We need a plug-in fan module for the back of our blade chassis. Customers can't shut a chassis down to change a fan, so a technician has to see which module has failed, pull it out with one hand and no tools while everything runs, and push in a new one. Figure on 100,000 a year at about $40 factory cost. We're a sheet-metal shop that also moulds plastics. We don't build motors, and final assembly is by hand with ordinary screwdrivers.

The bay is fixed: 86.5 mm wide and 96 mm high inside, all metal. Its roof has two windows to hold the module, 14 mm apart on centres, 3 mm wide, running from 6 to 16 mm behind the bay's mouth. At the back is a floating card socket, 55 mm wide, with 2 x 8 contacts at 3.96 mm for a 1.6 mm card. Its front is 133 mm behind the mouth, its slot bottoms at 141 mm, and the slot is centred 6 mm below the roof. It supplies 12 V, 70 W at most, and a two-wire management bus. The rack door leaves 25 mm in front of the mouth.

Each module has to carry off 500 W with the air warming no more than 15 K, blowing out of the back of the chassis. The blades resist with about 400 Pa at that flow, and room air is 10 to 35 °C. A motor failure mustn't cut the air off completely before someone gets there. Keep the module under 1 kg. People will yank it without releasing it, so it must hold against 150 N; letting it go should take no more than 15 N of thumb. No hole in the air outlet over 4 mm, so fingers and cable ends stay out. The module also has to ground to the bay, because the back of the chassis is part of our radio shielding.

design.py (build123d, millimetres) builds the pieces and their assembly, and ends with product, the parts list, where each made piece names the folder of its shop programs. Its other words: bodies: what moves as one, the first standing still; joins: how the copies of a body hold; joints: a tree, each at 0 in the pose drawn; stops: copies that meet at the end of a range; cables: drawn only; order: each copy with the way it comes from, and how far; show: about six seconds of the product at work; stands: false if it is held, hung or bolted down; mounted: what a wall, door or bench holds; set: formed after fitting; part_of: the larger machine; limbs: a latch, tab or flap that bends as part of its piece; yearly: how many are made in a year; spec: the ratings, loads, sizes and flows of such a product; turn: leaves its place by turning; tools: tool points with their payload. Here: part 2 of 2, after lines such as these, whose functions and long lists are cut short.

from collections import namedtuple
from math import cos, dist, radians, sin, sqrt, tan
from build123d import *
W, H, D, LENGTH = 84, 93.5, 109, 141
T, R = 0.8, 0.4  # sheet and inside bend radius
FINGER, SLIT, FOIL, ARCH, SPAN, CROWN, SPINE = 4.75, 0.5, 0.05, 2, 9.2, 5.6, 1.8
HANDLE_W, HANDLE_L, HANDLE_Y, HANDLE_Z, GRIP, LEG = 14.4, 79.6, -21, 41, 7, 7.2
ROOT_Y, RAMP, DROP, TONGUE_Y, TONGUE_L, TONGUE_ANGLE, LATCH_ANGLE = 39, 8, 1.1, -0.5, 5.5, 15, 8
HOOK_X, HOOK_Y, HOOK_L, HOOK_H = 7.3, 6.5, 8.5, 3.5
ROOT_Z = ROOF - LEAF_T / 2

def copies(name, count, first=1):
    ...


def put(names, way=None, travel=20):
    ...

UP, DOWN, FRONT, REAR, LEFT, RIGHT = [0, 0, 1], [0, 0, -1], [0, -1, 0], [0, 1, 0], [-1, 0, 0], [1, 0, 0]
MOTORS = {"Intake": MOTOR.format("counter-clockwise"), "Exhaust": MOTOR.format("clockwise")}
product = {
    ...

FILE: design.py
    "order": [
        # each stage is then run and balanced to grade G6.3, with putty in the hub's pockets and inside its skirt
        *[{"group": f"stage {k}", "steps": [put(f"{stage} fan frame-1"), put([f"{stage} motor stator-1", f"{stage} motor rotor-1"], REAR, 45), put(copies("Motor screw", 3, 3 * k - 2), FRONT),
                                            put(f"{stage} impeller-1", REAR, 35), put(f"Hub seal-{k}", FRONT, 5)]} for k, stage in enumerate(MOTORS, 1)],
        {"group": "fan", "steps": [put("@stage 1"), put("@stage 2", FRONT)]},
        {"group": "front", "steps": [put("Grille-1"), put("Handle bracket-1", REAR, 45), put("Handle-1", FRONT, 30), put(copies("Handle screw", 2), REAR, 30), put("Flush screw-5", DOWN)]},
        {"group": "lid", "steps": [
            put("Cover-1"), put(copies("Standoff", 2), UP, 10),
            {"put": ["Latch leaf-1"], "turn": {"at": [0, T / 2, ROOT_Z - DROP + ARCH], "axis": LEFT, "angle": 40}, "path": [[0, 0, -2], [0, 30, -8]]},
            put(copies("Rivet", 2), UP, 10), put("Thumb button-1", [0, -cos(radians(TONGUE_ANGLE)), -sin(radians(TONGUE_ANGLE))]),
            put("Insulator-1", DOWN), {"put": ["Light pipe-1"], "path": [[0, 16, 0], [0, 0, -20]]}, put("Board-1", DOWN), put(copies("Board screw", 2), DOWN)]},
        put("Body-1"), put("Gasket-1", UP, 100),
        {"put": ["@front"], "path": [[0, 0, 1.2], [0, 19, 0], [0, 0, 100]]},
        put("@fan", UP, 100), put("Inlet guard-1", REAR), put(copies("Fan screw", 4), REAR, 95),  # tightened to 0.4 N m
        put("@lid", UP, 30), put(copies("Flush screw", 2), LEFT), put(copies("Flush screw", 2, 3), RIGHT),
        # each strip hooks one row of barbs into its slots, and the other row snaps in
        *[{"put": [strip], "path": [[0, 0.4, 0], [10 * u for u in way]]} for strip, way in (("Side finger strip-1", LEFT), ("Side finger strip-2", RIGHT), ("Floor finger strip-1", DOWN))],
    ],
    "show": [{"light": True, "seconds": 0.5}, {"move": {"intake": 1440, "exhaust": 1440}, "seconds": 3.5, "steady": True}, {"move": {"latch": LATCH_ANGLE}, "seconds": 1}, {"move": {"latch": 0}, "seconds": 1}],
    "stands": False, "mounted": ["Body-1"], "part_of": "blade chassis",
    "spec": {
        "size": [W + 2 * ARCH, LENGTH - HANDLE_Y, H + ARCH + HOOK_H], "grams": 815, "volts": 12, "watts": 60,
        "mates": [["Intake fan frame-1", "fan 80"], ["Body-1", "fan 80 seat"]],
        "swap": {"pull": FRONT, "grip": "Handle-1", "release": "latch", "tools": False},
        "air": {"in": REAR, "watts": 500, "rise": 15},
        "loads": [{"on": "Handle-1", "newtons": 150, "way": FRONT}],
    },
}
